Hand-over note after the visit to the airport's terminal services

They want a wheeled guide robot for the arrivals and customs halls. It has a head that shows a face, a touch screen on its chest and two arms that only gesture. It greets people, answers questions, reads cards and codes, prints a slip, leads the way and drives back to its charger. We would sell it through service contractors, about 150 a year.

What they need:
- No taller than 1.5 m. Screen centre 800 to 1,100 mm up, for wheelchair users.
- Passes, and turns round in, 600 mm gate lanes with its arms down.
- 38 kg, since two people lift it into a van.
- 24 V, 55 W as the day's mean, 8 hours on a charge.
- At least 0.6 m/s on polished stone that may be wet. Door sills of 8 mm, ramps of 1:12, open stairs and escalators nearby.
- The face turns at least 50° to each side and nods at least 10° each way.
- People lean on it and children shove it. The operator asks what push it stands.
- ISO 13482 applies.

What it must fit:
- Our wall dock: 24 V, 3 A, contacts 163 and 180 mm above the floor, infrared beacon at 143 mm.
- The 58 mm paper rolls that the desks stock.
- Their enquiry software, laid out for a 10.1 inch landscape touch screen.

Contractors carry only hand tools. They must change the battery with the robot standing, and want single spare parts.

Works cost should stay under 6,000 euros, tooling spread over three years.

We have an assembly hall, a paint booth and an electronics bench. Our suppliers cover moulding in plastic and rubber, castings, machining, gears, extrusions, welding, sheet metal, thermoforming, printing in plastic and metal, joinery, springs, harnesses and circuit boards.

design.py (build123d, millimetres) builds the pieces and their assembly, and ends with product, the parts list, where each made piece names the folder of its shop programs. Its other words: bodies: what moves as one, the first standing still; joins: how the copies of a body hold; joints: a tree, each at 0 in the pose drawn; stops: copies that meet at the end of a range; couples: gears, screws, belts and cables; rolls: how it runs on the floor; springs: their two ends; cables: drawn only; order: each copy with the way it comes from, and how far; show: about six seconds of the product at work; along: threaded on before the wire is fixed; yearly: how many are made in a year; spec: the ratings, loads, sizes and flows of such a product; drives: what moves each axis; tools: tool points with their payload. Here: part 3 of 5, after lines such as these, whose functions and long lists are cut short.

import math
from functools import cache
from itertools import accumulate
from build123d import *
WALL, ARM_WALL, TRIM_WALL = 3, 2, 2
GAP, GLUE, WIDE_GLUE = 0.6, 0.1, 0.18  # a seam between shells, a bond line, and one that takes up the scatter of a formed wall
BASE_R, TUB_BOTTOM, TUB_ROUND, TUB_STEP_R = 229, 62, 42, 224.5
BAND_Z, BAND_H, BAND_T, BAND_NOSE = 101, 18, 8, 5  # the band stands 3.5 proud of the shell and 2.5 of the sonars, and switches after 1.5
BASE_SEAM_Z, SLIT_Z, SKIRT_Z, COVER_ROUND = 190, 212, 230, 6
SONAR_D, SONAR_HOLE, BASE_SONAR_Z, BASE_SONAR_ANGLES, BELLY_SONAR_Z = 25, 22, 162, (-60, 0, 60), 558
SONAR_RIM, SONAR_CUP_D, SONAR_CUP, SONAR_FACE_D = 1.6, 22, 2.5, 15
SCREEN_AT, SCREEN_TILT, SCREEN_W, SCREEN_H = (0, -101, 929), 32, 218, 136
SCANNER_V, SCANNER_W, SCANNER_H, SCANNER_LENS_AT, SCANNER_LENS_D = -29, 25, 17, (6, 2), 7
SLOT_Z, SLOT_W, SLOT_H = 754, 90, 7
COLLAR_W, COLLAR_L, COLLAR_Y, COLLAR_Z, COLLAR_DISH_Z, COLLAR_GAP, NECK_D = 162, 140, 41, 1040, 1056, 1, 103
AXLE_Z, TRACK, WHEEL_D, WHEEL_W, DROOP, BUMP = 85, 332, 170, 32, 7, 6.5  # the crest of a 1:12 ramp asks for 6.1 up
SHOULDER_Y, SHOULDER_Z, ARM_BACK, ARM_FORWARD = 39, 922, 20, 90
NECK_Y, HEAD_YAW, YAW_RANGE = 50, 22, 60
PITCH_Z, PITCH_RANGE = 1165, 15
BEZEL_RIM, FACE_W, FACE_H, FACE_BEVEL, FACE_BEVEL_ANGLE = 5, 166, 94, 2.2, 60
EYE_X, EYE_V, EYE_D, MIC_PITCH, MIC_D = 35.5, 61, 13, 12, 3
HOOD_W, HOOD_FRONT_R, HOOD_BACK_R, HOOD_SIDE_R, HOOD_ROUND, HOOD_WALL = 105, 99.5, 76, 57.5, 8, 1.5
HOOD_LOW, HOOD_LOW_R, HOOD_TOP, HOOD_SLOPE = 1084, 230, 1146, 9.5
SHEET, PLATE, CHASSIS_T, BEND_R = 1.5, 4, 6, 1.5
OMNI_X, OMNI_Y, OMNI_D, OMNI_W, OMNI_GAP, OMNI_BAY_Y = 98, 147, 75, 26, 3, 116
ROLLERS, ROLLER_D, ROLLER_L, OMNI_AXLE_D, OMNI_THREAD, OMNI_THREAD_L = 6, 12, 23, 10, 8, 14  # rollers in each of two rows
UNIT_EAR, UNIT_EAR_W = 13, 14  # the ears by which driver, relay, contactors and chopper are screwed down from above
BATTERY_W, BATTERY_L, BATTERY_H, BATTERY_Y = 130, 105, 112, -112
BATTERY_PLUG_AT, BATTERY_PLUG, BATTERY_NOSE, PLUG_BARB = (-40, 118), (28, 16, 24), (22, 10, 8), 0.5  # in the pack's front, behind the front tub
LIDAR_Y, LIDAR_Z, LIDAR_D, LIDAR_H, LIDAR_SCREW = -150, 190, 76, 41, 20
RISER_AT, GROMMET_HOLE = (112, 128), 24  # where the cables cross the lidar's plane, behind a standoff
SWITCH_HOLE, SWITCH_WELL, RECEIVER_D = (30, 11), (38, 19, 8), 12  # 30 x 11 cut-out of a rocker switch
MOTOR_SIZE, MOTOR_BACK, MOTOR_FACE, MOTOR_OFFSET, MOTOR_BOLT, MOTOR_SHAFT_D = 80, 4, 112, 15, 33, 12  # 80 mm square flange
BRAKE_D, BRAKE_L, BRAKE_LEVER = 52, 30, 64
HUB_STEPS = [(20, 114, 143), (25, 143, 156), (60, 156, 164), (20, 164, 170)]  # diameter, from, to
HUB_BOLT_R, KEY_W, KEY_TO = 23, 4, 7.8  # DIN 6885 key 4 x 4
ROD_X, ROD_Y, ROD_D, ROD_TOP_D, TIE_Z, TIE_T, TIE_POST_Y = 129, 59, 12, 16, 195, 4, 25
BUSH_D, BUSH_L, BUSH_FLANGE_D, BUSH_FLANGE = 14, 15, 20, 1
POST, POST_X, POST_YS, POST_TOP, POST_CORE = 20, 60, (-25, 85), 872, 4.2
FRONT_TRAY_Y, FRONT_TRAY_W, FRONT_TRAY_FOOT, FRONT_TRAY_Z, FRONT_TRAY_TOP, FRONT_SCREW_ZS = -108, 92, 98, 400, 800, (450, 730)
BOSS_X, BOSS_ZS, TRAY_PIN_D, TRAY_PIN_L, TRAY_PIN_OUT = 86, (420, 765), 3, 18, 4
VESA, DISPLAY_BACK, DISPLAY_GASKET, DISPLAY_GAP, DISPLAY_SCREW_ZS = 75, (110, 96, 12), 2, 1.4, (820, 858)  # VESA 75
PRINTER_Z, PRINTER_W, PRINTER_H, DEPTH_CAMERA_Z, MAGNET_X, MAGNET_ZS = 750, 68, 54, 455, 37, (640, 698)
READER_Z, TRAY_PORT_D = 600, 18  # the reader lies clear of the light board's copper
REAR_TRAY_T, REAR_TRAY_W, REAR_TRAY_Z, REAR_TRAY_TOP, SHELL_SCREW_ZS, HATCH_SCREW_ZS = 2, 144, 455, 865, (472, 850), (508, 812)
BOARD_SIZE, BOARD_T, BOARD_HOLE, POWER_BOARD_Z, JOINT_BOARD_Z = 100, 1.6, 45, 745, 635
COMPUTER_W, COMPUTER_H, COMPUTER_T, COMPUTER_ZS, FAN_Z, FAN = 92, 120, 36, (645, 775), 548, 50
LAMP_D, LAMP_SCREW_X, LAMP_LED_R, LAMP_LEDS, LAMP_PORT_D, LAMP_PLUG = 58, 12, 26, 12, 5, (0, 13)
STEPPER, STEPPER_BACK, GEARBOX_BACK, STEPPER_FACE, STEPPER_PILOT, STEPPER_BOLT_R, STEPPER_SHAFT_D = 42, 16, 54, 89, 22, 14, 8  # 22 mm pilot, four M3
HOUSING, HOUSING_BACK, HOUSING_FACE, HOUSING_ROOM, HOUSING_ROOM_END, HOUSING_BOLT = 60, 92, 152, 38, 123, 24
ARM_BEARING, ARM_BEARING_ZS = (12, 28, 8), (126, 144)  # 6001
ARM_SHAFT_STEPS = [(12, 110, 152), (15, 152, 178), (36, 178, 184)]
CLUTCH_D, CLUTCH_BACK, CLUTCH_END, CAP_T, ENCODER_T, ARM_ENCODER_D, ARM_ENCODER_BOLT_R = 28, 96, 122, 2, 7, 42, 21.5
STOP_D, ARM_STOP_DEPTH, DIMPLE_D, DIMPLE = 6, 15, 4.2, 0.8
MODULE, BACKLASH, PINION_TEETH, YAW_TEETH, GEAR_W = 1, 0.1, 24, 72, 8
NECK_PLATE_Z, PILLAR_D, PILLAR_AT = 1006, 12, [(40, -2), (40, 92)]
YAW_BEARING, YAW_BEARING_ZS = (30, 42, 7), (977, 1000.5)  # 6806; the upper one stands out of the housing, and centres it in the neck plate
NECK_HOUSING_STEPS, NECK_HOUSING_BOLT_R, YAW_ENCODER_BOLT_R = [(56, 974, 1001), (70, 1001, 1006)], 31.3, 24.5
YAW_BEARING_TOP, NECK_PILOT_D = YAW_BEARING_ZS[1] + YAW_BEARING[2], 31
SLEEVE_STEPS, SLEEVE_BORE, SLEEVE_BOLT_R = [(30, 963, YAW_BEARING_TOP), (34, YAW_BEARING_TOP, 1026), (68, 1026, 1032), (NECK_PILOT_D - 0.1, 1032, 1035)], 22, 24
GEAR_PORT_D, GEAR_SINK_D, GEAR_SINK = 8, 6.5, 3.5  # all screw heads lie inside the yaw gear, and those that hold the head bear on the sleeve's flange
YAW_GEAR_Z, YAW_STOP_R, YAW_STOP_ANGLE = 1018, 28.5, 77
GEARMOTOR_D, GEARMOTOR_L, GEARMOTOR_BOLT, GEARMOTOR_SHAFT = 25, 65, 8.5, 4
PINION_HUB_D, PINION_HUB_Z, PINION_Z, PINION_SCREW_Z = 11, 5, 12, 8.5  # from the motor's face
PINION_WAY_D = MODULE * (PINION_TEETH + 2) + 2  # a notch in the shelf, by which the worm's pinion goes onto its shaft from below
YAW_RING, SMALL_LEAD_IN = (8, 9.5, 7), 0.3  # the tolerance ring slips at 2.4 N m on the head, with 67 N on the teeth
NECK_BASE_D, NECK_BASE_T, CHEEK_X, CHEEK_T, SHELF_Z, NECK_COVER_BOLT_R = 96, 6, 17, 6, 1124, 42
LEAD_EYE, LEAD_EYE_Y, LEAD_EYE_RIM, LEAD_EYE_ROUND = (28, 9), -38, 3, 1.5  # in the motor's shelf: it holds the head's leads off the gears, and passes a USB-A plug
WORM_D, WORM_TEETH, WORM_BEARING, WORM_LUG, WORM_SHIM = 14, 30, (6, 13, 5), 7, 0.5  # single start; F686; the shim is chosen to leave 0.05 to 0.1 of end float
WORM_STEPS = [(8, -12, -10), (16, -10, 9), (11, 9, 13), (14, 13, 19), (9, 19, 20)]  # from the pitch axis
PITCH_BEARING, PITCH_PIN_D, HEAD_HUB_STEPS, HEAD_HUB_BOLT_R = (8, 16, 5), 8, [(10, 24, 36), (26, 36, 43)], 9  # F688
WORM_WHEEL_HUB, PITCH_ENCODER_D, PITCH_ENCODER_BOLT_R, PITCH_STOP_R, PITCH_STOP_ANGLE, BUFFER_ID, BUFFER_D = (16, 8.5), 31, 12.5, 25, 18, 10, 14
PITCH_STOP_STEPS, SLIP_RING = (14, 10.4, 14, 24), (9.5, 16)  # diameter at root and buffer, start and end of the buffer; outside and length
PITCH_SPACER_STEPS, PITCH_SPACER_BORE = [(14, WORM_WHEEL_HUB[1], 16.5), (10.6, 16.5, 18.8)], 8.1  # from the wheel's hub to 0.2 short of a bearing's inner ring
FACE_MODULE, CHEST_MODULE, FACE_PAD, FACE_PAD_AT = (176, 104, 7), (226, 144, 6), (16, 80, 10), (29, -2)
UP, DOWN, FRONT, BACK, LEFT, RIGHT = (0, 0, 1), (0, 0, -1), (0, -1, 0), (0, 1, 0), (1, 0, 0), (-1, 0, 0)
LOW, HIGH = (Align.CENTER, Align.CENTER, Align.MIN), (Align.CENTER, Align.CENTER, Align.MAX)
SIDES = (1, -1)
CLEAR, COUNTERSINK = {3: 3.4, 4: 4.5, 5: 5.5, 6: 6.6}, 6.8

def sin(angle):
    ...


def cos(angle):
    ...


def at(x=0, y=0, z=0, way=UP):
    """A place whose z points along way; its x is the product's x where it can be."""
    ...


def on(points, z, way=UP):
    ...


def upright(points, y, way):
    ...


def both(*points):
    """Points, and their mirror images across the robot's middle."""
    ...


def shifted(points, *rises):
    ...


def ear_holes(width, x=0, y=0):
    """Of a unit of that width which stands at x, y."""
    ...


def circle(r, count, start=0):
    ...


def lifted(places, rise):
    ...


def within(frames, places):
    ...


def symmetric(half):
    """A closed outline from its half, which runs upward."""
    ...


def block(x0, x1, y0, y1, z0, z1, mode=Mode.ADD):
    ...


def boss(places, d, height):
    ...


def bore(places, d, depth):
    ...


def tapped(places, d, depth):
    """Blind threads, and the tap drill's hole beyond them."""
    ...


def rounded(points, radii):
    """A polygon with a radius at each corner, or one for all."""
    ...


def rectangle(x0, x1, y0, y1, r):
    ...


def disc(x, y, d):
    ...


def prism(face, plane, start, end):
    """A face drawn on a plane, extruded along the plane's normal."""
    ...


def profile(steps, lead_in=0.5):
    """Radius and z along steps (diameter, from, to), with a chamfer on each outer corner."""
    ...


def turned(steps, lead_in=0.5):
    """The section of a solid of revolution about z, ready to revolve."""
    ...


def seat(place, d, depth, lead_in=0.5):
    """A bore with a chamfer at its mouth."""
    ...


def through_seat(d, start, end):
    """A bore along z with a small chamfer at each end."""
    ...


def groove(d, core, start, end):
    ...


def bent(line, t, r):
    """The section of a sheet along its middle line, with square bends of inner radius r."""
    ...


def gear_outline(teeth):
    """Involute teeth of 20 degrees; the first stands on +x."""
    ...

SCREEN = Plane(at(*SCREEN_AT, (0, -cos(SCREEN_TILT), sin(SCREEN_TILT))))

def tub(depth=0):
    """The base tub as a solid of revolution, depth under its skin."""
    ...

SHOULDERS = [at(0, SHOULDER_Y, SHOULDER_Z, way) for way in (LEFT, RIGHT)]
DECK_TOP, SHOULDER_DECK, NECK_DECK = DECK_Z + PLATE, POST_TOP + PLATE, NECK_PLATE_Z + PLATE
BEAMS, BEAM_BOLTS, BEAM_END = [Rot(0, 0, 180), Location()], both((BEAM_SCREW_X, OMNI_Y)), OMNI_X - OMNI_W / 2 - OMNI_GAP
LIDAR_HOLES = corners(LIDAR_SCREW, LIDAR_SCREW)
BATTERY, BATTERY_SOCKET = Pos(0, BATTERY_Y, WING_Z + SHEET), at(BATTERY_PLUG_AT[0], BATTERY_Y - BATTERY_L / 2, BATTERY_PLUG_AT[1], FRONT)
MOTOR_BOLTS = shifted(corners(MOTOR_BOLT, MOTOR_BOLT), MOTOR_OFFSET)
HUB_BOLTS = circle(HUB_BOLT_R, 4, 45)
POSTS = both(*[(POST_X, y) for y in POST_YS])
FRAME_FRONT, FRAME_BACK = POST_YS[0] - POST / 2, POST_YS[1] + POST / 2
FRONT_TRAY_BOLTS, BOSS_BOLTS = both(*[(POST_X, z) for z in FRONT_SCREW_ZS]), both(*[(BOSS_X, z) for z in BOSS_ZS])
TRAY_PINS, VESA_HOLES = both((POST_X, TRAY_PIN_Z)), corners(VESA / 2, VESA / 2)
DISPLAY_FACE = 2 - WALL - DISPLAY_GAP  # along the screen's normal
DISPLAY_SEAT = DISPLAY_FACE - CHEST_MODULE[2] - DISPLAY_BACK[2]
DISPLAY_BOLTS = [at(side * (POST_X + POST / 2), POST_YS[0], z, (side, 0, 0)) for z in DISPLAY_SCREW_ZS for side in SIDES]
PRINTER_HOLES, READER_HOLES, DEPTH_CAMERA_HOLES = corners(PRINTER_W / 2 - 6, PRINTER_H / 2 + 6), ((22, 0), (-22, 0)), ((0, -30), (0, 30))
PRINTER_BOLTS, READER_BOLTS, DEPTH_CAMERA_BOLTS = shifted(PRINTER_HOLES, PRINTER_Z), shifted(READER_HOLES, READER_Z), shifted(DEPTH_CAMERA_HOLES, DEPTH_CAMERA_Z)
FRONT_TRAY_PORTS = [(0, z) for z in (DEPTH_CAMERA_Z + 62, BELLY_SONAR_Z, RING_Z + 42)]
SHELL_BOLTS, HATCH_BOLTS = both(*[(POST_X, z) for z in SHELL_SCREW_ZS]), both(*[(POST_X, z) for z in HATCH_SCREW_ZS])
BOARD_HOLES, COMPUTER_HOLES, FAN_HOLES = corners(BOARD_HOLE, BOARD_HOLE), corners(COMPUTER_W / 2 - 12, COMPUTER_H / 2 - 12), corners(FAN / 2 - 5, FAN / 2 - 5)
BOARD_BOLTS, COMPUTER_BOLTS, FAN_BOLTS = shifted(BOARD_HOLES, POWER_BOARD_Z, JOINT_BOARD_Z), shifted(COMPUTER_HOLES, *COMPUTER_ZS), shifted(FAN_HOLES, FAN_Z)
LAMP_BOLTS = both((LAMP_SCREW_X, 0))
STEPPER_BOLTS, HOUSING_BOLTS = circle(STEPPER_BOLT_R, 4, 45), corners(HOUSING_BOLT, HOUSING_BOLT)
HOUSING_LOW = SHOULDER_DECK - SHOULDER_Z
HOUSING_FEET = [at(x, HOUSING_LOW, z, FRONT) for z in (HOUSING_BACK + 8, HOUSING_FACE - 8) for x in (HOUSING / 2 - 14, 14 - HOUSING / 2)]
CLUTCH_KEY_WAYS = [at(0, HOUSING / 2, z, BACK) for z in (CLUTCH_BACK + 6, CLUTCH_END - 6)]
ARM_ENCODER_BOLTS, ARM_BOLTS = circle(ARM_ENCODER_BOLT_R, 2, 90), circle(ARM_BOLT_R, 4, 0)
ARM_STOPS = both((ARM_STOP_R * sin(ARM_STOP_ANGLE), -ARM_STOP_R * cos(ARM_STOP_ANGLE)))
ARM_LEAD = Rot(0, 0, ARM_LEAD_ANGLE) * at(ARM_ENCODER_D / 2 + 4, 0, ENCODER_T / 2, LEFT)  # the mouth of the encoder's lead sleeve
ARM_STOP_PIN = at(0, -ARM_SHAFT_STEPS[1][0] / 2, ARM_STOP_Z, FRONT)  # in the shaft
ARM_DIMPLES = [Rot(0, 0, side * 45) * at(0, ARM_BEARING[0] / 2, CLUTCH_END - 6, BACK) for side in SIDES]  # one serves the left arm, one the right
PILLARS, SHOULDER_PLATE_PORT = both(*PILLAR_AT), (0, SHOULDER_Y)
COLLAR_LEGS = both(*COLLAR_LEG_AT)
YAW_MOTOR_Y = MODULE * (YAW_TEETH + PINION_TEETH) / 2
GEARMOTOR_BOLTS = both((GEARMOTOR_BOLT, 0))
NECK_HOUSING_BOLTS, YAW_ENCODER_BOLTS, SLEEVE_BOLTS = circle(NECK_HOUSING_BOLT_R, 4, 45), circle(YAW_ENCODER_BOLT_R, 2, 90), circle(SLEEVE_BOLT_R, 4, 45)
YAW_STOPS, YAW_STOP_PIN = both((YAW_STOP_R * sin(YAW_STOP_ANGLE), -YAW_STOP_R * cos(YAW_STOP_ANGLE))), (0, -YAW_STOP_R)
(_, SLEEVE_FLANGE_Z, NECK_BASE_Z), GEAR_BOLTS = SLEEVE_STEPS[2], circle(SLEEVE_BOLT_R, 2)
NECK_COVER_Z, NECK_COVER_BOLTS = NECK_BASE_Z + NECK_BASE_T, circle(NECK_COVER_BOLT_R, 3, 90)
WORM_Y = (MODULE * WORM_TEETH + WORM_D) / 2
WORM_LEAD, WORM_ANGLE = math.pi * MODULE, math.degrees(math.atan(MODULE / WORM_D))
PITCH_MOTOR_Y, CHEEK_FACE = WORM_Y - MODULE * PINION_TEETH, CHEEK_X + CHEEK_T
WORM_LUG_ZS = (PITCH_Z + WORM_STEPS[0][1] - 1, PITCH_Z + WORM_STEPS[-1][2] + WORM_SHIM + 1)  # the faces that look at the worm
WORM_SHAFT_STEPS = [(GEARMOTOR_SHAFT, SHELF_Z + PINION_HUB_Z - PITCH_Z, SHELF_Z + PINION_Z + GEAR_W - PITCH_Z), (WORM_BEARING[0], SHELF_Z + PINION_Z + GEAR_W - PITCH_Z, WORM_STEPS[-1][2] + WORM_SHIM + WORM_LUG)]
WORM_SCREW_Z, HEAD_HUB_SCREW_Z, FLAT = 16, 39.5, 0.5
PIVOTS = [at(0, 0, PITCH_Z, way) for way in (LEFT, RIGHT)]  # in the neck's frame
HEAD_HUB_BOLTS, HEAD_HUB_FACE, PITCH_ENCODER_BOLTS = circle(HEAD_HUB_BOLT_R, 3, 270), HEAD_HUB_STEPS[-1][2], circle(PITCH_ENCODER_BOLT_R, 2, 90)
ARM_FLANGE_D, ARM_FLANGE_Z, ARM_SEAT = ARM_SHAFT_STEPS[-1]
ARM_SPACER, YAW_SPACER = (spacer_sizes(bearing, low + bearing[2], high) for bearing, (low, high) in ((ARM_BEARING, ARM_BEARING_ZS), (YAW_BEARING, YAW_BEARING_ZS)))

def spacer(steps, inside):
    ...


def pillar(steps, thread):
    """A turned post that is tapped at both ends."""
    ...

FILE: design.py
def make_front_tray():
    x, face, foot = FRONT_TRAY_W / 2 - SHEET / 2, FRONT_TRAY_Y + SHEET / 2, FRAME_FRONT - SHEET / 2
    with BuildPart() as tray:
        add(prism(bent([(-FRONT_TRAY_FOOT, foot), (-x, foot), (-x, face), (x, face), (x, foot), (FRONT_TRAY_FOOT, foot)], SHEET, BEND_R), Plane.XY, FRONT_TRAY_Z, FRONT_TRAY_TOP))
        bore(upright(FRONT_TRAY_BOLTS + BOSS_BOLTS, FRAME_FRONT, BACK), CLEAR[4], SHEET)
        bore(upright(TRAY_PINS, FRAME_FRONT, BACK), TRAY_PIN_D + 0.3, SHEET)
        bore(upright(PRINTER_BOLTS + READER_BOLTS + DEPTH_CAMERA_BOLTS, FRONT_TRAY_Y, FRONT), CLEAR[3], SHEET)
        bore(upright(FRONT_TRAY_PORTS, FRONT_TRAY_Y, FRONT), TRAY_PORT_D, SHEET)
        add(prism(rectangle(-PRINTER_W / 2 - 0.5, PRINTER_W / 2 + 0.5, PRINTER_Z - PRINTER_H / 2 - 0.5, PRINTER_Z + PRINTER_H / 2 + 0.5, 2), Plane.XZ, -FRONT_TRAY_Y - 3, -FRONT_TRAY_Y), mode=Mode.SUBTRACT)
    return tray.part


def make_rear_tray():
    with BuildPart() as tray:
        extrude(rectangle(-REAR_TRAY_W / 2, REAR_TRAY_W / 2, REAR_TRAY_Z, REAR_TRAY_TOP, 6), REAR_TRAY_T, UP)
        bore(on(SHELL_BOLTS + HATCH_BOLTS, REAR_TRAY_T), CLEAR[4], REAR_TRAY_T)
        bore(on(TRAY_PINS, REAR_TRAY_T), TRAY_PIN_D + 0.3, REAR_TRAY_T)
        bore(on(BOARD_BOLTS, REAR_TRAY_T), 4.2, REAR_TRAY_T)  # for self-clinching standoffs M3
        bore(on(COMPUTER_BOLTS + FAN_BOLTS, REAR_TRAY_T), CLEAR[3], REAR_TRAY_T)
        bore(on([(0, FAN_Z)], REAR_TRAY_T), FAN - 4, REAR_TRAY_T)
    return tray.part


def make_display_bracket():
    """Carries the chest display on the front posts, in the screen's frame."""
    x, web, half = POST_X + POST / 2 + SHEET / 2, DISPLAY_SEAT - SHEET / 2, DISPLAY_BACK[1] / 2
    front, back, low, high = FRAME_FRONT - 8, POST_YS[0] + POST / 2, DISPLAY_SCREW_ZS[0] - 9, POST_TOP - 3
    seen = [(point.Y, point.Z) for point in (SCREEN.to_local_coords(Vector(0, y, z)) for y, z in ((front, low), (back, low), (back, high), (front, high)))]
    leg = [(-half, 0), (-half, web - 8), *seen, (half, web - 8), (half, 0)]
    with BuildPart() as bracket:
        add(prism(bent([(-x, -BASE_R), (-x, web), (x, web), (x, -BASE_R)], SHEET, BEND_R), Plane.XZ, -BASE_R, BASE_R))
        add(prism(rounded(leg, (0, 0, 8, 4, 4, 2, 0, 0)), Plane.YZ, -BASE_R, BASE_R), mode=Mode.INTERSECT)
        add(prism(rectangle(10 - VESA / 2, VESA / 2 - 10, 8 - VESA / 2, VESA / 2 - 8, 6), Plane.XY, web - SHEET, 0), mode=Mode.SUBTRACT)
        bore(on(VESA_HOLES, DISPLAY_SEAT), CLEAR[4], SHEET)
        bore(within([SCREEN.location.inverse()], lifted(DISPLAY_BOLTS, SHEET)), CLEAR[4], SHEET)
    return bracket.part


def housing_feet():
    return [(place.position.X, place.position.Y) for place in within(SHOULDERS, HOUSING_FEET)]


def make_shoulder_plate():
    front, back, wing = FRAME_FRONT - 5, FRAME_BACK + 7, HOUSING / 2 + 2
    half = [(POST_X + 18, front), (HOUSING_BACK + 10, SHOULDER_Y - wing), (HOUSING_FACE, SHOULDER_Y - wing), (HOUSING_FACE, SHOULDER_Y + wing), (HOUSING_BACK + 10, SHOULDER_Y + wing), (POST_X + 18, back)]
    with BuildPart() as plate:
        extrude(Plane.XY.offset(POST_TOP) * rounded(symmetric(half), 6), PLATE, UP)
        bore(on(POSTS + PILLARS, SHOULDER_DECK), CLEAR[5], PLATE)
        bore(on(housing_feet(), SHOULDER_DECK), CLEAR[4], PLATE)
        bore(on([SHOULDER_PLATE_PORT], SHOULDER_DECK), GROMMET_HOLE, PLATE)
    return plate.part


PILLAR_STEPS = [(PILLAR_D, SHOULDER_DECK, NECK_PLATE_Z)]


def make_neck_pillar():
    return pillar(PILLAR_STEPS, 5)


# ---------------------------------------------------------------- shoulder drives
def housing_outline():
    return rectangle(-HOUSING / 2, HOUSING / 2, HOUSING_LOW, HOUSING / 2, 3)


def make_shoulder_housing():
    _, outside, _ = ARM_BEARING
    with BuildPart() as housing:
        extrude(Plane.XY.offset(HOUSING_BACK) * housing_outline(), HOUSING_FACE - HOUSING_BACK, UP)
        bore([at(z=HOUSING_BACK, way=DOWN)], HOUSING_ROOM, HOUSING_ROOM_END - HOUSING_BACK)
        seat(at(z=HOUSING_FACE), outside, HOUSING_FACE - ARM_BEARING_ZS[0])
        bore([at(z=HOUSING_FACE)], outside - 4, HOUSING_FACE - HOUSING_ROOM_END)
        tapped(on(HOUSING_BOLTS, HOUSING_BACK, DOWN) + HOUSING_FEET, 4, 10)
        tapped(on(ARM_ENCODER_BOLTS, HOUSING_FACE), 3, 9)
        bore(on(ARM_STOPS, HOUSING_FACE), STOP_D, ARM_STOP_DEPTH)
        bore(on(ARM_STOPS, HOUSING_FACE), STOP_D - 0.2, ARM_STOP_DEPTH + 2)
        bore(CLUTCH_KEY_WAYS, 8, HOUSING / 2)
    return housing.part


def make_motor_plate():
    t = HOUSING_BACK - STEPPER_FACE
    with BuildPart() as plate:
        extrude(Plane.XY.offset(STEPPER_FACE) * rectangle(-HOUSING / 2, HOUSING / 2, -HOUSING / 2, HOUSING / 2, 3), t, UP)
        bore([at(z=HOUSING_BACK)], STEPPER_PILOT + 0.2, t)
        bore(on(STEPPER_BOLTS, HOUSING_BACK), 3.2, t)
        bore(on(HOUSING_BOLTS, HOUSING_BACK), CLEAR[4], t)
    return plate.part


def eared(d, bolt_r):
    """A disc with two ears for M3 screws, on y."""
    with BuildSketch() as outline:
        Circle(d / 2)
        SlotCenterToCenter(2 * bolt_r, 9, rotation=90)
    return outline.sketch.face()


def make_bearing_cap():
    with BuildPart() as cap:
        extrude(Plane.XY.offset(HOUSING_FACE) * eared(ARM_ENCODER_D, ARM_ENCODER_BOLT_R), CAP_T, UP)
        bore([at(z=HOUSING_FACE + CAP_T)], ARM_BEARING[1] - 4, CAP_T)
        bore(on(ARM_ENCODER_BOLTS, HOUSING_FACE + CAP_T), CLEAR[3], CAP_T)
    return cap.part


def make_shoulder_spacer():
    return spacer(*ARM_SPACER)


ARM_GROOVE = (11.5, ARM_BEARING_ZS[0] - 1.1, ARM_BEARING_ZS[0])  # DIN 471 ring 12


def make_shoulder_shaft():
    with BuildPart() as shaft:
        revolve(turned(ARM_SHAFT_STEPS), Axis.Z)
        groove(ARM_BEARING[0], *ARM_GROOVE)
        bore([ARM_STOP_PIN], STOP_D, ARM_SHAFT_STEPS[1][0])
        bore(ARM_DIMPLES, DIMPLE_D, DIMPLE)  # for the coupling's set screw
        bore(on(ARM_BOLTS, ARM_SEAT), 4, ARM_SEAT - ARM_FLANGE_Z)
    return shaft.part


# ---------------------------------------------------------------- neck but for its cover
PLATE_SEAT, GEARMOTOR_SEAT = YAW_BEARING_TOP - NECK_PLATE_Z + 0.1, 7.1


def make_neck_plate():
    half = [(PILLAR_AT[0][0] + 10, PILLAR_AT[0][1] - NECK_Y - 10), (PILLAR_AT[0][0] + 10, PILLAR_AT[1][1] - NECK_Y + 8), (18, YAW_MOTOR_Y + 16)]
    with BuildPart() as plate:
        extrude(Plane.XY.offset(NECK_PLATE_Z) * rounded(symmetric(half), 8), PLATE, UP)
        bore([at(z=NECK_DECK)], YAW_BEARING[1] - 3.5, PLATE)
        seat(at(z=NECK_PLATE_Z, way=DOWN), YAW_BEARING[1], PLATE_SEAT, SMALL_LEAD_IN)
        bore(on([(x, y - NECK_Y) for x, y in PILLARS], NECK_DECK), CLEAR[5], PLATE)
        bore(on(NECK_HOUSING_BOLTS, NECK_DECK), 3, PLATE)
        bore(on(YAW_STOPS, NECK_DECK), STOP_D, PLATE)
        bore(on(shifted(COLLAR_LEGS, -NECK_Y), NECK_DECK), CLEAR[3] + 0.6, PLATE)
        bore([at(0, YAW_MOTOR_Y, NECK_DECK)], GEARMOTOR_SEAT, PLATE)
        bore(on([(x, YAW_MOTOR_Y) for x, _ in GEARMOTOR_BOLTS], NECK_DECK), CLEAR[3], PLATE)
    return plate.part


def make_neck_housing():
    (_, low, flange), _ = NECK_HOUSING_STEPS
    with BuildPart() as housing:
        revolve(turned(NECK_HOUSING_STEPS), Axis.Z)
        seat(at(z=NECK_PLATE_Z), YAW_BEARING[1], NECK_PLATE_Z - YAW_BEARING_ZS[0])
        bore([at(z=NECK_PLATE_Z)], YAW_BEARING[1] - 3.5, NECK_PLATE_Z - low)
        bore(on(NECK_HOUSING_BOLTS, NECK_PLATE_Z), CLEAR[3], NECK_PLATE_Z - flange)
        tapped(on(YAW_ENCODER_BOLTS, low, DOWN), 3, 8)
    return housing.part


def make_neck_spacer():
    return spacer(*YAW_SPACER)


SLEEVE_GROOVE = (28.6, YAW_BEARING_ZS[0] - 1.6, YAW_BEARING_ZS[0])  # the groove of DIN 471, for a spiral ring without lugs
SPIRAL_RING_D = 35.1  # it lies inside the housing's lip of 38.5
SLEEVE_BOLT_HOLE = 4.3  # close, so that the flange bears on the bracket's inserts and no plastic is clamped


def make_neck_sleeve():
    """Its spigot centres the neck bracket; the stop pin runs through its flange, and keys both bracket and gear."""
    (_, low, _), *_, (_, _, top) = SLEEVE_STEPS
    flange = NECK_BASE_Z - SLEEVE_FLANGE_Z
    with BuildPart() as sleeve:
        revolve(turned(SLEEVE_STEPS), Axis.Z)
        groove(YAW_BEARING[0], *SLEEVE_GROOVE)
        bore([at(z=top)], SLEEVE_BORE, top - low)
        bore(on(SLEEVE_BOLTS, NECK_BASE_Z), SLEEVE_BOLT_HOLE, flange)
        bore(on(GEAR_BOLTS, NECK_BASE_Z), 3, flange)
        bore(on([YAW_STOP_PIN], NECK_BASE_Z), STOP_D, flange)
    return sleeve.part


YAW_GEAR_BORE = SLEEVE_STEPS[1][0] + 0.1


def make_yaw_gear():
    with BuildPart() as gear:
        extrude(Plane.XY.offset(YAW_GEAR_Z) * gear_outline(YAW_TEETH), GEAR_W, UP)
        bore([at(z=YAW_GEAR_Z + GEAR_W)], YAW_GEAR_BORE, GEAR_W)
        bore(on(SLEEVE_BOLTS, YAW_GEAR_Z + GEAR_W), GEAR_PORT_D, GEAR_W)
        bore(on(GEAR_BOLTS, YAW_GEAR_Z + GEAR_W), CLEAR[3], GEAR_W)
        bore(on(GEAR_BOLTS, YAW_GEAR_Z, DOWN), GEAR_SINK_D, GEAR_SINK)
        bore(on([YAW_STOP_PIN], YAW_GEAR_Z + GEAR_W), STOP_D + 0.2, GEAR_W)
    return gear.part


PINION_SCREW = at(PINION_HUB_D / 2, 0, PINION_SCREW_Z, LEFT)


def make_pinion():
    with BuildPart() as gear:
        extrude(Plane.XY.offset(PINION_Z) * gear_outline(PINION_TEETH), GEAR_W, UP)
        boss([at(z=PINION_HUB_Z)], PINION_HUB_D, PINION_Z - PINION_HUB_Z)
        through_seat(GEARMOTOR_SHAFT, PINION_HUB_Z, PINION_Z + GEAR_W)
        bore([PINION_SCREW], 3, PINION_HUB_D / 2)
    return gear.part


def make_yaw_pinion():
    """It sits on a tolerance ring, which slips when a hand turns the head."""
    with BuildPart() as gear:
        extrude(Plane.XY.offset(PINION_Z) * gear_outline(PINION_TEETH), GEAR_W, UP)
        through_seat(YAW_RING[1], PINION_Z, PINION_Z + GEAR_W)
    return gear.part


PINION_HUB_STEPS = [(PINION_HUB_D, PINION_HUB_Z, PINION_Z), (YAW_RING[0], PINION_Z, PINION_Z + GEAR_W)]


def make_pinion_hub():
    with BuildPart() as hub:
        revolve(turned(PINION_HUB_STEPS, SMALL_LEAD_IN), Axis.Z)
        through_seat(GEARMOTOR_SHAFT, PINION_HUB_Z, PINION_Z + GEAR_W)
        bore([PINION_SCREW], 3, PINION_HUB_D / 2)
    return hub.part


NECK_SEATS, SEAT_PLAY = [(at(0, WORM_Y, WORM_LUG_ZS[1] + WORM_LUG), WORM_BEARING[1], WORM_LUG_ZS[1] - WORM_LUG_ZS[0] + 2 * WORM_LUG), (PIVOTS[0] * Pos(0, 0, CHEEK_FACE), PITCH_BEARING[1], 2 * CHEEK_FACE)], 0.03
PITCH_STOPS = [pivot * Pos(0, -PITCH_STOP_R, CHEEK_FACE) for pivot in PIVOTS]


def make_neck_bracket():
    """Two cheeks for the pitch pin, a shelf for its motor with an eye for the head's leads, two lugs for the worm and two horns for the buffers; the flanged bearings are bonded in."""
    front, back, top = PITCH_MOTOR_Y - 14, WORM_Y + 10, WORM_LUG_ZS[1] + WORM_LUG
    cheek = rounded([(front - 14, NECK_COVER_Z), (back, NECK_COVER_Z), (back, top), (front, top), (front, SHELF_Z)], (0, 0, 0, 10, 0))
    nose = LEAD_EYE[1] / 2 + LEAD_EYE_RIM
    with BuildPart() as bracket:
        with BuildSketch(Plane.XY.offset(NECK_BASE_Z)):
            add(rectangle(-CHEEK_FACE - 2, CHEEK_FACE + 2, front - 14, back, 2))
            with PolarLocations(NECK_BASE_D / 2 - 15, 3, 90):
                SlotOverall(30, 12)
            add(disc(*YAW_STOP_PIN, 3 * STOP_D))
        extrude(amount=NECK_BASE_T)
        add([prism(cheek, Plane.YZ, x, x + CHEEK_T) for x in (CHEEK_X, -CHEEK_FACE)])
        boss(on(SLEEVE_BOLTS, NECK_COVER_Z), 11, 5)
        extrude(Plane.XY.offset(SHELF_Z) * rectangle(-CHEEK_X, CHEEK_X, LEAD_EYE_Y - nose, back - 20, (nose, nose, 0, 0)), PLATE, UP)
        with BuildSketch(Plane.XY.offset(SHELF_Z)):
            with Locations((0, LEAD_EYE_Y)):
                SlotOverall(*LEAD_EYE)
        extrude(amount=PLATE, mode=Mode.SUBTRACT)
        fillet(bracket.edges(Select.LAST).filter_by(Plane.XY), LEAD_EYE_ROUND)
        bore([at(0, WORM_Y, SHELF_Z + PLATE)], PINION_WAY_D, PLATE)
        block(-CHEEK_X, CHEEK_X, back - 20, back, WORM_LUG_ZS[0] - WORM_LUG, WORM_LUG_ZS[0])
        block(-CHEEK_X, CHEEK_X, back - 20, back, WORM_LUG_ZS[1], top)
        bore([at(z=NECK_COVER_Z)], NECK_PILOT_D, NECK_BASE_T)
        bore(on([YAW_STOP_PIN], NECK_COVER_Z), STOP_D + SEAT_PLAY, NECK_BASE_T)
        bore(on(SLEEVE_BOLTS, NECK_BASE_Z, DOWN), 5, 8)  # for heat-set inserts M4
        bore(on(NECK_COVER_BOLTS, NECK_COVER_Z), 2.3, NECK_BASE_T)
        bore([at(0, PITCH_MOTOR_Y, SHELF_Z + PLATE)], 7.2, PLATE)
        bore(on([(x, PITCH_MOTOR_Y) for x, _ in GEARMOTOR_BOLTS], SHELF_Z + PLATE), CLEAR[3], PLATE)
        for z, way in zip(WORM_LUG_ZS, (UP, DOWN)):
            seat(at(0, WORM_Y, z, way), WORM_BEARING[1] + SEAT_PLAY, WORM_LUG, SMALL_LEAD_IN)
        for mouth in lifted(PIVOTS, CHEEK_FACE):
            seat(mouth, PITCH_BEARING[1] + SEAT_PLAY, CHEEK_T, SMALL_LEAD_IN)
        bore(within(PIVOTS[:1], on(PITCH_ENCODER_BOLTS, CHEEK_FACE)), 2.3, CHEEK_T)
        root, neck, start, end = PITCH_STOP_STEPS
        with Locations(*PITCH_STOPS):
            Cone(root / 2, neck / 2 + 1, start, align=LOW)
        boss(PITCH_STOPS, neck, end)
    return bracket.part


def hood(depth=0):
    """The neck's tube with a drum before it and a ball behind it, depth under its skin."""
    half, axis = HOOD_W / 2 - depth, Axis((0, 0, PITCH_Z), LEFT)
    section = Plane((0, 0, PITCH_Z), LEFT, BACK)  # its y points down
    with BuildSketch() as ball:
        with BuildLine():
            ThreePointArc((half, HOOD_SIDE_R - depth), (0, HOOD_BACK_R - depth), (-half, HOOD_SIDE_R - depth))
            Polyline((-half, HOOD_SIDE_R - depth), (-half, 0), (half, 0), (half, HOOD_SIDE_R - depth))
        make_face()
    with BuildPart() as body:
        revolve(section * rectangle(-half, half, 0, HOOD_FRONT_R - depth, (0, 0, HOOD_ROUND - depth, HOOD_ROUND - depth)), axis)
        add(prism(disc(0, HOOD_LOW + HOOD_LOW_R, 2 * (HOOD_LOW_R - depth)), Plane.XZ, depth, BASE_R), mode=Mode.INTERSECT)
        revolve(section * ball.sketch, axis)
        boss([at(z=NECK_COVER_Z - depth)], NECK_D - 2 * depth, PITCH_Z - NECK_COVER_Z)
    return body.part


def make_neck_cover():
    """Its hood fills the head's slot, and shuts the gears in."""
    with BuildPart() as tube:
        add(hood())
        add(hood(HOOD_WALL), mode=Mode.SUBTRACT)
        split(bisect_by=Plane(at(0, 0, HOOD_TOP, (0, -sin(HOOD_SLOPE), cos(HOOD_SLOPE)))), keep=Keep.BOTTOM)
        with BuildSketch(Plane.XY.offset(NECK_COVER_Z)):
            with PolarLocations(NECK_COVER_BOLT_R + 4, 3, 90):
                SlotOverall(19, 11)
            Circle(NECK_D / 2 - 1, mode=Mode.INTERSECT)
        extrude(amount=3)
        bore(on(NECK_COVER_BOLTS, NECK_COVER_Z + 3), CLEAR[3], 3)
    return tube.part


WORM_ROOT, WORM_FLANK = WORM_D / 2 - 1.25 * MODULE, sin(20) / cos(20)
WORM_GAP = WORM_LEAD / 2 + BACKLASH - 2.5 * MODULE * WORM_FLANK  # the groove's width at its root
WORM_BEVEL = (WORM_STEPS[1][0] - WORM_STEPS[2][0]) / 2  # both ends of the thread are chamfered to below its root
WORM_SCREW = at(-WORM_STEPS[3][0] / 2, 0, WORM_SCREW_Z, RIGHT)


def worm_profile():
    """Radius and z along the blank."""
    (nose, _, _), (d, start, end), *_ = WORM_STEPS
    plain, crest, foot = profile(WORM_STEPS), d / 2, d / 2 - WORM_BEVEL
    threaded = [(nose / 2, start), (foot, start), (crest, start + WORM_BEVEL), (crest, end - WORM_BEVEL), (foot, end)]
    return [*[(r, z) for r, z in plain if z < start], *threaded, *[(r, z) for r, z in plain if z > end]]


def make_worm():
    """One start, right hand."""
    high = 2.25 * MODULE + 0.2
    with BuildPart() as worm:
        revolve(Plane.XZ * rounded([(0, WORM_STEPS[0][1]), *worm_profile(), (0, WORM_STEPS[-1][2])], 0), Axis.Z)
        gap = Plane.XZ * rounded([(WORM_ROOT + r, side * (WORM_GAP / 2 + r * WORM_FLANK)) for r, side in ((0, -1), (high, -1), (high, 1), (0, 1))], 0)
        for start, turns in [*[(k, 1) for k in range(-4, 3)], (3, 0.5)]:
            add(Solid.sweep(gap, Edge.make_helix(WORM_LEAD, turns * WORM_LEAD, WORM_ROOT), is_frenet=True).translate((0, 0, start * WORM_LEAD)), mode=Mode.SUBTRACT)
        seat(at(z=WORM_STEPS[-1][2]), WORM_BEARING[0], 40, SMALL_LEAD_IN)
        bore([WORM_SCREW], 3, WORM_STEPS[3][0] / 2)
    return worm.part


def make_worm_wheel():
    """It sits on a tolerance ring, which slips when a hand forces the head."""
    (hub, half), twist = WORM_WHEEL_HUB, math.degrees(GEAR_W * MODULE / WORM_D / (MODULE * WORM_TEETH / 2))
    with BuildPart() as wheel:
        add(Solid.extrude_linear_with_rotation(Pos(0, 0, -GEAR_W / 2) * Rot(0, 0, -twist / 2) * gear_outline(WORM_TEETH), (0, 0, 0), (0, 0, GEAR_W), twist))
        boss([at(z=-half)], hub, 2 * half)
        through_seat(SLIP_RING[0], -half, half)
    return wheel.part


def make_pitch_spacer():
    """One each side keeps the wheel on the worm's centre and the tolerance ring in the wheel."""
    (_, start, _), (_, _, end) = PITCH_SPACER_STEPS
    with BuildPart() as ring:
        revolve(turned(PITCH_SPACER_STEPS, SMALL_LEAD_IN), Axis.Z)
        through_seat(PITCH_SPACER_BORE, start, end)
    return ring.part


WORM_SHAFT_TURNED = [(GEARMOTOR_SHAFT - 0.02, *WORM_SHAFT_STEPS[0][1:]), WORM_SHAFT_STEPS[1]]


def make_worm_shaft():
    with BuildPart() as shaft:
        revolve(turned(WORM_SHAFT_TURNED), Axis.Z)
    return shaft.part


PITCH_PIN_STEPS, PITCH_PIN_FLATS = [(PITCH_PIN_D, 0.5 - HEAD_HUB_FACE, HEAD_HUB_FACE - 0.5)], [(HEAD_HUB_SCREW_Z - 3, HEAD_HUB_FACE), (-HEAD_HUB_FACE, 3 - HEAD_HUB_SCREW_Z)]


def make_pitch_pin():
    with BuildPart() as pin:
        revolve(turned(PITCH_PIN_STEPS), Axis.Z)
        for start, end in PITCH_PIN_FLATS:
            block(-PITCH_PIN_D, PITCH_PIN_D, PITCH_PIN_D / 2 - FLAT, PITCH_PIN_D, start, end, Mode.SUBTRACT)
    return pin.part


HEAD_HUB_SCREW = at(0, HEAD_HUB_STEPS[-1][0] / 2, HEAD_HUB_SCREW_Z, BACK)


def make_head_hub():
    (_, start, back), (d, _, face) = HEAD_HUB_STEPS
    with BuildPart() as hub:
        revolve(turned(HEAD_HUB_STEPS, SMALL_LEAD_IN), Axis.Z)
        through_seat(PITCH_PIN_D, start, face)
        bore(on(HEAD_HUB_BOLTS, face), 3, face - back)
        bore([HEAD_HUB_SCREW], 4, d / 2)
    return hub.part


# ---------------------------------------------------------------- circuit boards
def square_board():
    with BuildPart() as board:
        with BuildSketch():
            RectangleRounded(BOARD_SIZE, BOARD_SIZE, 3)
        extrude(amount=BOARD_T)
        bore(on(BOARD_HOLES, BOARD_T), 3.2, BOARD_T)
    return board.part


def make_power_board():
    return square_board()


def make_joint_board():
    return square_board()


def make_light_board():
    with BuildPart() as board:
        boss([at()], LAMP_D, BOARD_T)
        bore(on(LAMP_BOLTS, BOARD_T), 2.7, BOARD_T)
        bore([at(z=BOARD_T)], LAMP_PORT_D, BOARD_T)
    return board.part


# ---------------------------------------------------------------- standard parts
HEADS = {"ISO4762": {3: (5.5, 3), 4: (7, 4), 5: (8.5, 5)}, "ISO7380": {3: (5.7, 1.65), 4: (7.6, 2.2), 5: (9.5, 2.75), 6: (10.5, 3.3)}, "TAPPING": {2.2: (4.2, 1.8), 2.9: (5.5, 2.4)}, "ISO10642": {3: (6.7, 1.86)}}
NUTS = {"ISO4032 M3": (3, 5.5, 2.4), "ISO4035 M8x1": (8, 13, 4)}


def hexagon(af, start, end, mode=Mode.ADD):
    add(prism(rounded(circle(af / 2 / cos(30), 6), 0), Plane.XY, start, end), mode=mode)


@cache
def make_ring(inside, outside, start, end):
    with BuildPart() as ring:
        boss([at(z=start)], outside, end - start)
        if inside:
            bore([at(z=end)], inside, end - start)
    return ring.part


@cache
def make_nut(d, af, height):
    with BuildPart() as nut:
        hexagon(af, 0, height)
        bore([at(z=height)], d, height)
    return nut.part


@cache
def make_screw(kind, d, length):
    across, height = HEADS[kind][d]
    head = {"ISO4762": [(across / 2, 0), (across / 2, height), (0, height)], "ISO10642": [(across / 2, 0), (0, 0)]}.get(kind, [(across / 2, 0), (across / 2, 0.35 * height), (0.3 * across, height), (0, height)])
    neck = -height if kind == "ISO10642" else 0
    with BuildPart() as screw:
        revolve(Plane.XZ * rounded([(0, -length), (d / 2, -length), (d / 2, neck), *head], 0), Axis.Z)
        hexagon(0.6 * d, height + neck - 0.45 * d, height + neck, Mode.SUBTRACT)
    return screw.part


def make_standard(name):
    """A screw, nut, pin, insert or magnet by its standard name."""
    if name in NUTS:
        return make_nut(*NUTS[name])
    kind, size = name.split()
    d, length = (float(text) for text in size.lstrip("M").split("x"))
    rings = {"ISO4026": (0, d, -length, 0), "ISO2338": (0, d, 0, length), "ISO8734": (0, d + 0.012, 0, length), "MAGNET": (0, d, 0, length), "INSERT": (d, d + 1, -length, 0), "STANDOFF": (d, d + 1.2, 0, length)}
    return make_ring(*rings[kind]) if kind in rings else make_screw(kind, d, length)


def make_clinch_nut():
    with BuildPart() as nut:
        boss([at()], 7.9, 2)
        boss([at(way=DOWN)], 5.4, 0.9)
        bore([at(z=2)], 4, 2.9)
    return nut.part


SPACER_STUD, SPACER_DEPTH = 6, 8


@cache
def make_hex_spacer(length):
    """Male-female, M4."""
    with BuildPart() as part:
        hexagon(7, 0, length)
        boss([at(way=DOWN)], 4, SPACER_STUD)
        bore([at(z=length)], 4, min(SPACER_DEPTH + 2, length - 2))
    return part.part


def make_slot_nut():
    """M4, for the 6 mm slot of a 20 mm profile; its sprung ball keeps it where it is put. z = 0 is the post's face."""
    with BuildPart() as nut:
        add(prism(rounded(symmetric([(3.3, -5.4), (5.2, -3.4), (5.2, -1.8), (2.9, -1.8), (2.9, -0.5)]), 0), Plane.XZ, -7.5, 4.5))
        with Locations((0, 5, -4.6)):
            Sphere(1.5)
        bore([at()], 4, 6)
    return nut.part


def make_bush():
    with BuildPart() as bush:
        boss([at()], BUSH_FLANGE_D, BUSH_FLANGE)
        boss([at(way=DOWN)], BUSH_D, BUSH_L - BUSH_FLANGE)
        seat(at(z=BUSH_FLANGE), ROD_D, BUSH_L, SMALL_LEAD_IN)
    return bush.part


def race(bearing):
    inside, outside, _ = bearing
    return round(inside + 0.32 * (outside - inside), 1)


@cache
def make_inner_ring(bearing):
    inside, _, width = bearing
    with BuildPart() as ring:
        add(make_ring(inside, race(bearing), 0, width))
        chamfer(ring.edges().filter_by(GeomType.CIRCLE).group_by(SortBy.RADIUS)[0], 0.3)
    return ring.part


@cache
def make_outer_ring(bearing, flange=0):
    _, outside, width = bearing
    with BuildPart() as ring:
        boss([at()], outside, width)
        chamfer(ring.edges().filter_by(GeomType.CIRCLE), 0.3)
        if flange:
            boss([at(z=width - flange)], outside + 2 * flange, flange)
        bore([at(z=width)], race(bearing) + 0.5, width)
    return ring.part


@cache
def make_circlip(core, start, end, outside=None):
    """In its groove: DIN 471, or a spiral ring of the given outside, whose turns are drawn as one."""
    with BuildPart() as clip:
        boss([at(z=start + 0.1)], outside or 1.12 * core + 1.6, end - start - 0.1)
        bore([at(z=end)], core, end - start)
        block(-1, 1, 0, core, start, end, Mode.SUBTRACT)
    return clip.part

def make_grommet(hole, plate):
    with BuildPart() as grommet:
        boss([at(z=-plate)], hole, plate)
        boss([at(), at(z=-plate, way=DOWN)], hole + 3, 1.5)
        bore([at(z=2)], hole - 4, plate + 4)
    return grommet.part


def make_wheel_motor():
    with BuildPart() as motor:
        extrude(Plane.XY.offset(MOTOR_FACE) * rectangle(-MOTOR_SIZE / 2, MOTOR_SIZE / 2, MOTOR_OFFSET - MOTOR_SIZE / 2, MOTOR_OFFSET + MOTOR_SIZE / 2, 4), -42, UP)
        boss([at(0, MOTOR_OFFSET, MOTOR_BACK + BRAKE_L)], MOTOR_SIZE - 4, 40)
        boss([at(0, MOTOR_OFFSET, MOTOR_BACK)], BRAKE_D, BRAKE_L)  # brake and encoder
        lever = at(0, MOTOR_OFFSET, MOTOR_BACK + BRAKE_L / 2, BACK)  # the brake's latching hand release, drawn fixed
        boss([lever], 5, BRAKE_LEVER)
        boss(lifted([lever], BRAKE_LEVER - 14), 12, 16)
        bore([at(z=MOTOR_FACE)], MOTOR_SHAFT_D + 0.1, 20)
        bore(on(MOTOR_BOLTS, MOTOR_FACE), 5, 15)
    return motor.part


def make_wheel_motor_shaft():
    with BuildPart() as shaft:
        boss([at(z=MOTOR_FACE - 19.9)], MOTOR_SHAFT_D - 0.02, 62)
        block(0, KEY_TO - 0.3, 0.03 - KEY_W / 2, KEY_W / 2 - 0.03, MOTOR_FACE + 9, MOTOR_FACE + 41)
    return shaft.part


WHEEL_WEB, RIM_D = HUB_STEPS[-1][1:], WHEEL_D - 36


def make_wheel_rim():
    with BuildPart() as rim:
        boss([at(z=(TRACK - WHEEL_W) / 2)], RIM_D, WHEEL_W)
        bore([at(z=WHEEL_WEB[0]), at(z=WHEEL_WEB[1], way=UP) * Pos(0, 0, WHEEL_W)], RIM_D - 10, WHEEL_W)
        bore([at(z=WHEEL_WEB[1])], HUB_STEPS[-1][0] + 0.1, WHEEL_W)
        bore(on(HUB_BOLTS, WHEEL_WEB[1]), CLEAR[5], WHEEL_W)
        bore(on(circle(46, 6), WHEEL_WEB[1]), 22, WHEEL_W)
    return rim.part


def make_tyre():
    with BuildPart() as tyre:
        revolve(Plane.XZ * rounded([(RIM_D / 2, (TRACK - WHEEL_W) / 2), (WHEEL_D / 2, (TRACK - WHEEL_W) / 2), (WHEEL_D / 2, (TRACK + WHEEL_W) / 2), (RIM_D / 2, (TRACK + WHEEL_W) / 2)], (0, 12, 12, 0)), Axis.Z)
    return tyre.part


OMNI_IN, OMNI_OUT = OMNI_X - OMNI_W / 2, OMNI_X + OMNI_W / 2


@cache
def make_omni_axle():
    """z along it from the robot's middle."""
    with BuildPart() as axle:
        revolve(turned([(OMNI_THREAD, BEAM_END - OMNI_THREAD_L, BEAM_END), (16, BEAM_END, OMNI_IN - 0.1), (OMNI_AXLE_D, OMNI_IN - 0.1, OMNI_OUT + 0.1), (16, OMNI_OUT + 0.1, OMNI_OUT + 4)]), Axis.Z)
        hexagon(5, OMNI_OUT, OMNI_OUT + 4, Mode.SUBTRACT)
    return axle.part


@cache
def make_omni_wheel():
    """Two staggered rows of barrel rollers, which let it roll sideways; they are drawn as one with the hub."""
    pins, half = (OMNI_D - ROLLER_D) / 2, ROLLER_L / 2
    end = math.sqrt((OMNI_D / 2) ** 2 - half ** 2) - pins
    seats = [Pos(0, 0, OMNI_X + side * OMNI_W / 4) * Rot(0, 0, 360 * (k + (side > 0) / 2) / ROLLERS) * Pos(pins, 0) for side in SIDES for k in range(ROLLERS)]
    with BuildPart() as roller:
        with BuildSketch():
            with BuildLine():
                ThreePointArc((end, -half), (ROLLER_D / 2, 0), (end, half))
                Polyline((end, half), (1.5, half), (1.5, half + 1), (0, half + 1), (0, -half - 1), (1.5, -half - 1), (1.5, -half), (end, -half))
            make_face()
        revolve(axis=Axis.Y)
    with BuildPart() as wheel:
        revolve(turned([(OMNI_D - 3, OMNI_IN, OMNI_OUT)], 3), Axis.Z)
        with Locations(*seats):
            Box(ROLLER_D + 2, ROLLER_L + 1, OMNI_W / 2 + 0.4, mode=Mode.SUBTRACT)
            add(roller.part)
        bore([at(z=OMNI_OUT)], OMNI_AXLE_D + 0.1, OMNI_W)
    return wheel.part


@cache
def make_unit(width, height, depth, holes=(), d=3, r=3):
    """A unit in a plain case that stands on z = 0, with holes for screws from below."""
    with BuildPart() as unit:
        extrude(rectangle(-width / 2, width / 2, -height / 2, height / 2, r), depth, UP)
        if holes:
            bore(on(holes, 0, DOWN), d, min(8, depth))
    return unit.part


@cache
def make_eared_unit(width, height, depth):
    """A unit in a plain case with two ears, for screws from above."""
    with BuildPart() as unit:
        add(make_unit(width, height, depth))
        extrude(rectangle(-width / 2 - UNIT_EAR, width / 2 + UNIT_EAR, -UNIT_EAR_W / 2, UNIT_EAR_W / 2, 4), PLATE, UP)
        bore(on(ear_holes(width), PLATE), CLEAR[4], PLATE)
    return unit.part


def plug_nose(play=0):
    """The battery plug's nose with its two latches, or with play the socket for it; one cut corner keys them."""
    x, y, depth = BATTERY_NOSE[0] / 2 + play, BATTERY_NOSE[1] / 2 + play, BATTERY_NOSE[2] + play
    with BuildPart() as nose:
        add(prism(rounded([(-x, -y), (x, -y), (x, y - 3), (x - 3, y), (-x, y)], 0), Plane.XY, -depth, 0))
        add(prism(rounded(symmetric([(y, 1 - depth), (y + PLUG_BARB, -4), (y + PLUG_BARB, play - 3)]), 0), Plane.YZ, -3 - play, 3 + play))
    return nose.part


def make_battery():
    with BuildPart() as battery:
        add(make_unit(BATTERY_W, BATTERY_L, BATTERY_H))
        add(BATTERY.inverse() * BATTERY_SOCKET * plug_nose(0.1), mode=Mode.SUBTRACT)
    return battery.part


def make_battery_plug():
    with BuildPart() as body:
        add(make_unit(*BATTERY_PLUG))
        add(plug_nose())
        block(-4, 4, -BATTERY_PLUG[1] / 2 - 1.5, BATTERY_PLUG[1] / 2 + 1.5, 4, 14)  # pinched to free the latches
    return body.part


def make_lidar():
    with BuildPart() as lidar:
        revolve(turned([(LIDAR_D, 0, SLIT_Z - LIDAR_Z), (LIDAR_D - 6, SLIT_Z - LIDAR_Z, LIDAR_H)]), Axis.Z)
        bore(on(LIDAR_HOLES, 0, DOWN), 3, 8)
    return lidar.part


def make_cliff_sensor():
    with BuildPart() as sensor:
        boss([at(z=-12)], 12, 12)
        hexagon(17, 0, 4)
        boss([at(z=4)], 11, 24)
    return sensor.part


def make_sonar():
    """Its face stands in a shallow cup."""
    with BuildPart() as sonar:
        revolve(turned([(SONAR_HOLE - 0.2, -18, GLUE), (SONAR_D, GLUE, SONAR_RIM)]), Axis.Z)
        with Locations(at(z=SONAR_RIM)):
            Cone(SONAR_FACE_D / 2 + 1, SONAR_CUP_D / 2, SONAR_CUP, align=HIGH, mode=Mode.SUBTRACT)
        boss([at(z=SONAR_RIM - SONAR_CUP)], SONAR_FACE_D, SONAR_CUP - 1)
        for side in SIDES:  # clips behind the wall
            block(-2, 2, side * (SONAR_HOLE / 2 - 1), side * (SONAR_HOLE / 2 + 0.4), -6, -WALL - 2 * GLUE)
    return sonar.part


def make_contact_strip():
    """The rear one; the front one is its like."""
    with BuildPart() as strip:
        revolve(Plane.XZ * rectangle(TUB_STEP_R - 1, TUB_STEP_R + BAND_T, BAND_Z, BAND_Z + BAND_H - 0.2, (0, BAND_NOSE, BAND_NOSE, 0)), Axis.Z)
        add(tub(-GLUE), mode=Mode.SUBTRACT)
        split(bisect_by=Plane(at(0, GAP / 2, 0, BACK)))
    return strip.part


def make_main_switch():
    x, y = (size / 2 - 0.1 for size in SWITCH_HOLE)
    with BuildPart() as switch:
        block(-x, x, -y, y, -18, 0)
        block(-x - 1.5, x + 1.5, -y - 1.5, y + 1.5, 0, 2)
        for side in SIDES:
            block(side * 4, side * 4.8, -3.15, 3.15, -26, -18)
            block(side * x, side * (x + 0.6), -3, 3, -5, -2.1)  # catches
        add(prism(rounded([(2 - x, 2), (x - 2, 2), (x - 2, 5.5), (2 - x, 3)], 0), Plane.XZ, 1 - y, y - 1))
    return switch.part


def make_dock_receiver():
    with BuildPart() as receiver:
        revolve(turned([(RECEIVER_D, -18, GLUE), (RECEIVER_D + 3, GLUE, 1.6)]), Axis.Z)
    return receiver.part


def make_charging_socket():
    with BuildPart() as socket:
        boss([at()], 10, 2)
        boss([at(way=DOWN)], 8, 8)
        boss([at(way=DOWN)], 6.5, 13)
        bore([at(z=2)], 5.6, 9)
    return socket.part


# ---------------------------------------------------------------- bought units of torso and head
def make_printer():
    with BuildPart() as printer:
        block(-PRINTER_W / 2, PRINTER_W / 2, -PRINTER_H / 2, PRINTER_H / 2, -58, 0)
        block(-PRINTER_W / 2 - 2, PRINTER_W / 2 + 2, -PRINTER_H / 2 - 11, PRINTER_H / 2 + 11, 0, 6)
        block(-PRINTER_W / 2, PRINTER_W / 2, SLOT_Z - PRINTER_Z - 14, SLOT_Z - PRINTER_Z + 14, 6, 22)
        block(-30, 30, SLOT_Z - PRINTER_Z - 1, SLOT_Z - PRINTER_Z + 1, 12, 22, Mode.SUBTRACT)
        bore(on(PRINTER_HOLES, 6), 3, 6)
    return printer.part


def make_fan():
    with BuildPart() as fan:
        extrude(rectangle(-FAN / 2, FAN / 2, -FAN / 2, FAN / 2, 4), 10, UP)
        bore([at(z=10)], FAN - 3, 10)
        boss([at(z=1)], 22, 8)
        with PolarLocations(17, 7):
            with Locations(Pos(0, 0, 5) * Rot(35, 0, 0)):
                Box(14, 10, 0.8)
        bore(on(FAN_HOLES, 10), 2.3, 10)
    return fan.part


def make_stop_button():
    with BuildPart() as button:
        revolve(Plane.XZ * rounded([(0, -30), (11, -30), (11, 0), (15, 0), (15, 8), (10, 8), (10, 14), (20, 14), (20, 24), (0, 26)], (0, 0, 0, 0, 1, 0, 0, 1, 5, 0)), Axis.Z)
    return button.part


def make_push_button():
    with BuildPart() as button:
        revolve(turned([(16, -26, 0), (19, 0, 2), (12, 2, 3.5)]), Axis.Z)
    return button.part


def make_scanner():
    """Its camera and its lamp look through the window in the console's chin."""
    with BuildPart() as scanner:
        add(make_unit(*SCANNER_SIZE))
        for lens in on(both((SCANNER_LENS_AT[0], -SCANNER_LENS_AT[1])), 0, DOWN):
            seat(lens, SCANNER_LENS_D - 2, 1.5, 1)
    return scanner.part


def make_chest_display():
    with BuildPart() as display:
        add(Pos(0, 0, DISPLAY_SEAT) * make_unit(*DISPLAY_BACK, VESA_HOLES, 4))
        add(Pos(0, 0, DISPLAY_FACE - CHEST_MODULE[2]) * make_unit(*CHEST_MODULE))
    return display.part


def make_display_gasket():
    """The black line round the screen; the front shell squeezes it."""
    with BuildPart() as gasket:
        with BuildSketch(Plane.XY.offset(DISPLAY_FACE)):
            RectangleRounded(*CHEST_MODULE[:2], 3)
            Rectangle(SCREEN_W - 2, SCREEN_H - 2, mode=Mode.SUBTRACT)
        extrude(amount=DISPLAY_GASKET)
    return gasket.part


def make_face_display():
    width, height, depth = FACE_MODULE
    with BuildPart() as display:
        block(-width / 2, width / 2, -height / 2, height / 2, -depth, 0)
        block(1 - FACE_W / 2, FACE_W / 2 - 1, 1 - FACE_H / 2, FACE_H / 2 - 1, 0, 2.9)
    return display.part


def make_camera_bar():
    with BuildPart() as bar:
        block(-EYE_X - 10, EYE_X + 10, -7.5, 6.5, -8, 0)
        boss(on(both((EYE_X, 0)), 0), EYE_D, 5.6)
        bore(on(both((EYE_X, 0)), 5.6), EYE_D - 5, 1)
    return bar.part


def make_stepper():
    with BuildPart() as motor:
        extrude(Plane.XY.offset(STEPPER_BACK) * rounded([point for a in (0, 90, 180, 270) for point in [(STEPPER / 2 * cos(a) - v * sin(a), STEPPER / 2 * sin(a) + v * cos(a)) for v in (-16, 16)]], 0), GEARBOX_BACK - STEPPER_BACK, UP)
        boss([at(z=GEARBOX_BACK)], 36, STEPPER_FACE - GEARBOX_BACK)
        boss([at(z=STEPPER_FACE)], STEPPER_PILOT, 2)
        bore([at(z=STEPPER_FACE + 2)], STEPPER_SHAFT_D + 0.1, 14)
        bore(on(STEPPER_BOLTS, STEPPER_FACE), 3, 8)
    return motor.part


def make_output_shaft(d, start, end):
    """With a flat toward +x."""
    with BuildPart() as shaft:
        boss([at(z=start)], d - 0.02, end - start)
        block(d / 2 - FLAT, d, -d, d, end - 14, end, Mode.SUBTRACT)
    return shaft.part


def make_slip_coupling():
    with BuildPart() as coupling:
        revolve(turned([(CLUTCH_D - 4, CLUTCH_BACK, CLUTCH_BACK + 10), (CLUTCH_D, CLUTCH_BACK + 10, CLUTCH_END)]), Axis.Z)
        bore([at(z=CLUTCH_END)], ARM_BEARING[0], CLUTCH_END - ARM_SHAFT_STEPS[0][1] + 1)
        bore([at(z=CLUTCH_END)], STEPPER_SHAFT_D, CLUTCH_END - CLUTCH_BACK)
        bore(CLUTCH_KEY_WAYS, 4, HOUSING / 2)
    return coupling.part


def make_encoder(shaft, d, bolt_r):
    with BuildPart() as body:
        extrude(eared(d, bolt_r) if bolt_r > d / 2 - 2 else disc(0, 0, d), ENCODER_T, UP)
        bore([at(z=ENCODER_T)], shaft + 8.6, ENCODER_T)
        bore([at(way=DOWN)], shaft + 11, 1.5)  # clears the bearing behind it
        bore(on(circle(bolt_r, 2, 90), ENCODER_T), 3.2, ENCODER_T)
    return body.part


def make_arm_encoder():
    with BuildPart() as body:
        add(make_encoder(ARM_SHAFT_STEPS[1][0], ARM_ENCODER_D, ARM_ENCODER_BOLT_R))
        boss(lifted([ARM_LEAD], -6), 5, 6)
    return body.part


def make_encoder_rotor(shaft):
    return make_ring(shaft + 0.04, shaft + 8, 1.5, ENCODER_T)  # bonded on its shaft


def make_gearmotor():
    with BuildPart() as motor:
        boss([at(way=DOWN)], GEARMOTOR_D, 25)
        boss([at(way=DOWN)], GEARMOTOR_D - 0.6, GEARMOTOR_L)
        boss([at()], 7, 2.5)
        bore([at(z=2.5)], GEARMOTOR_SHAFT + 0.05, 10.6)
        bore(on(GEARMOTOR_BOLTS, 0), 3, 6)
    return motor.part
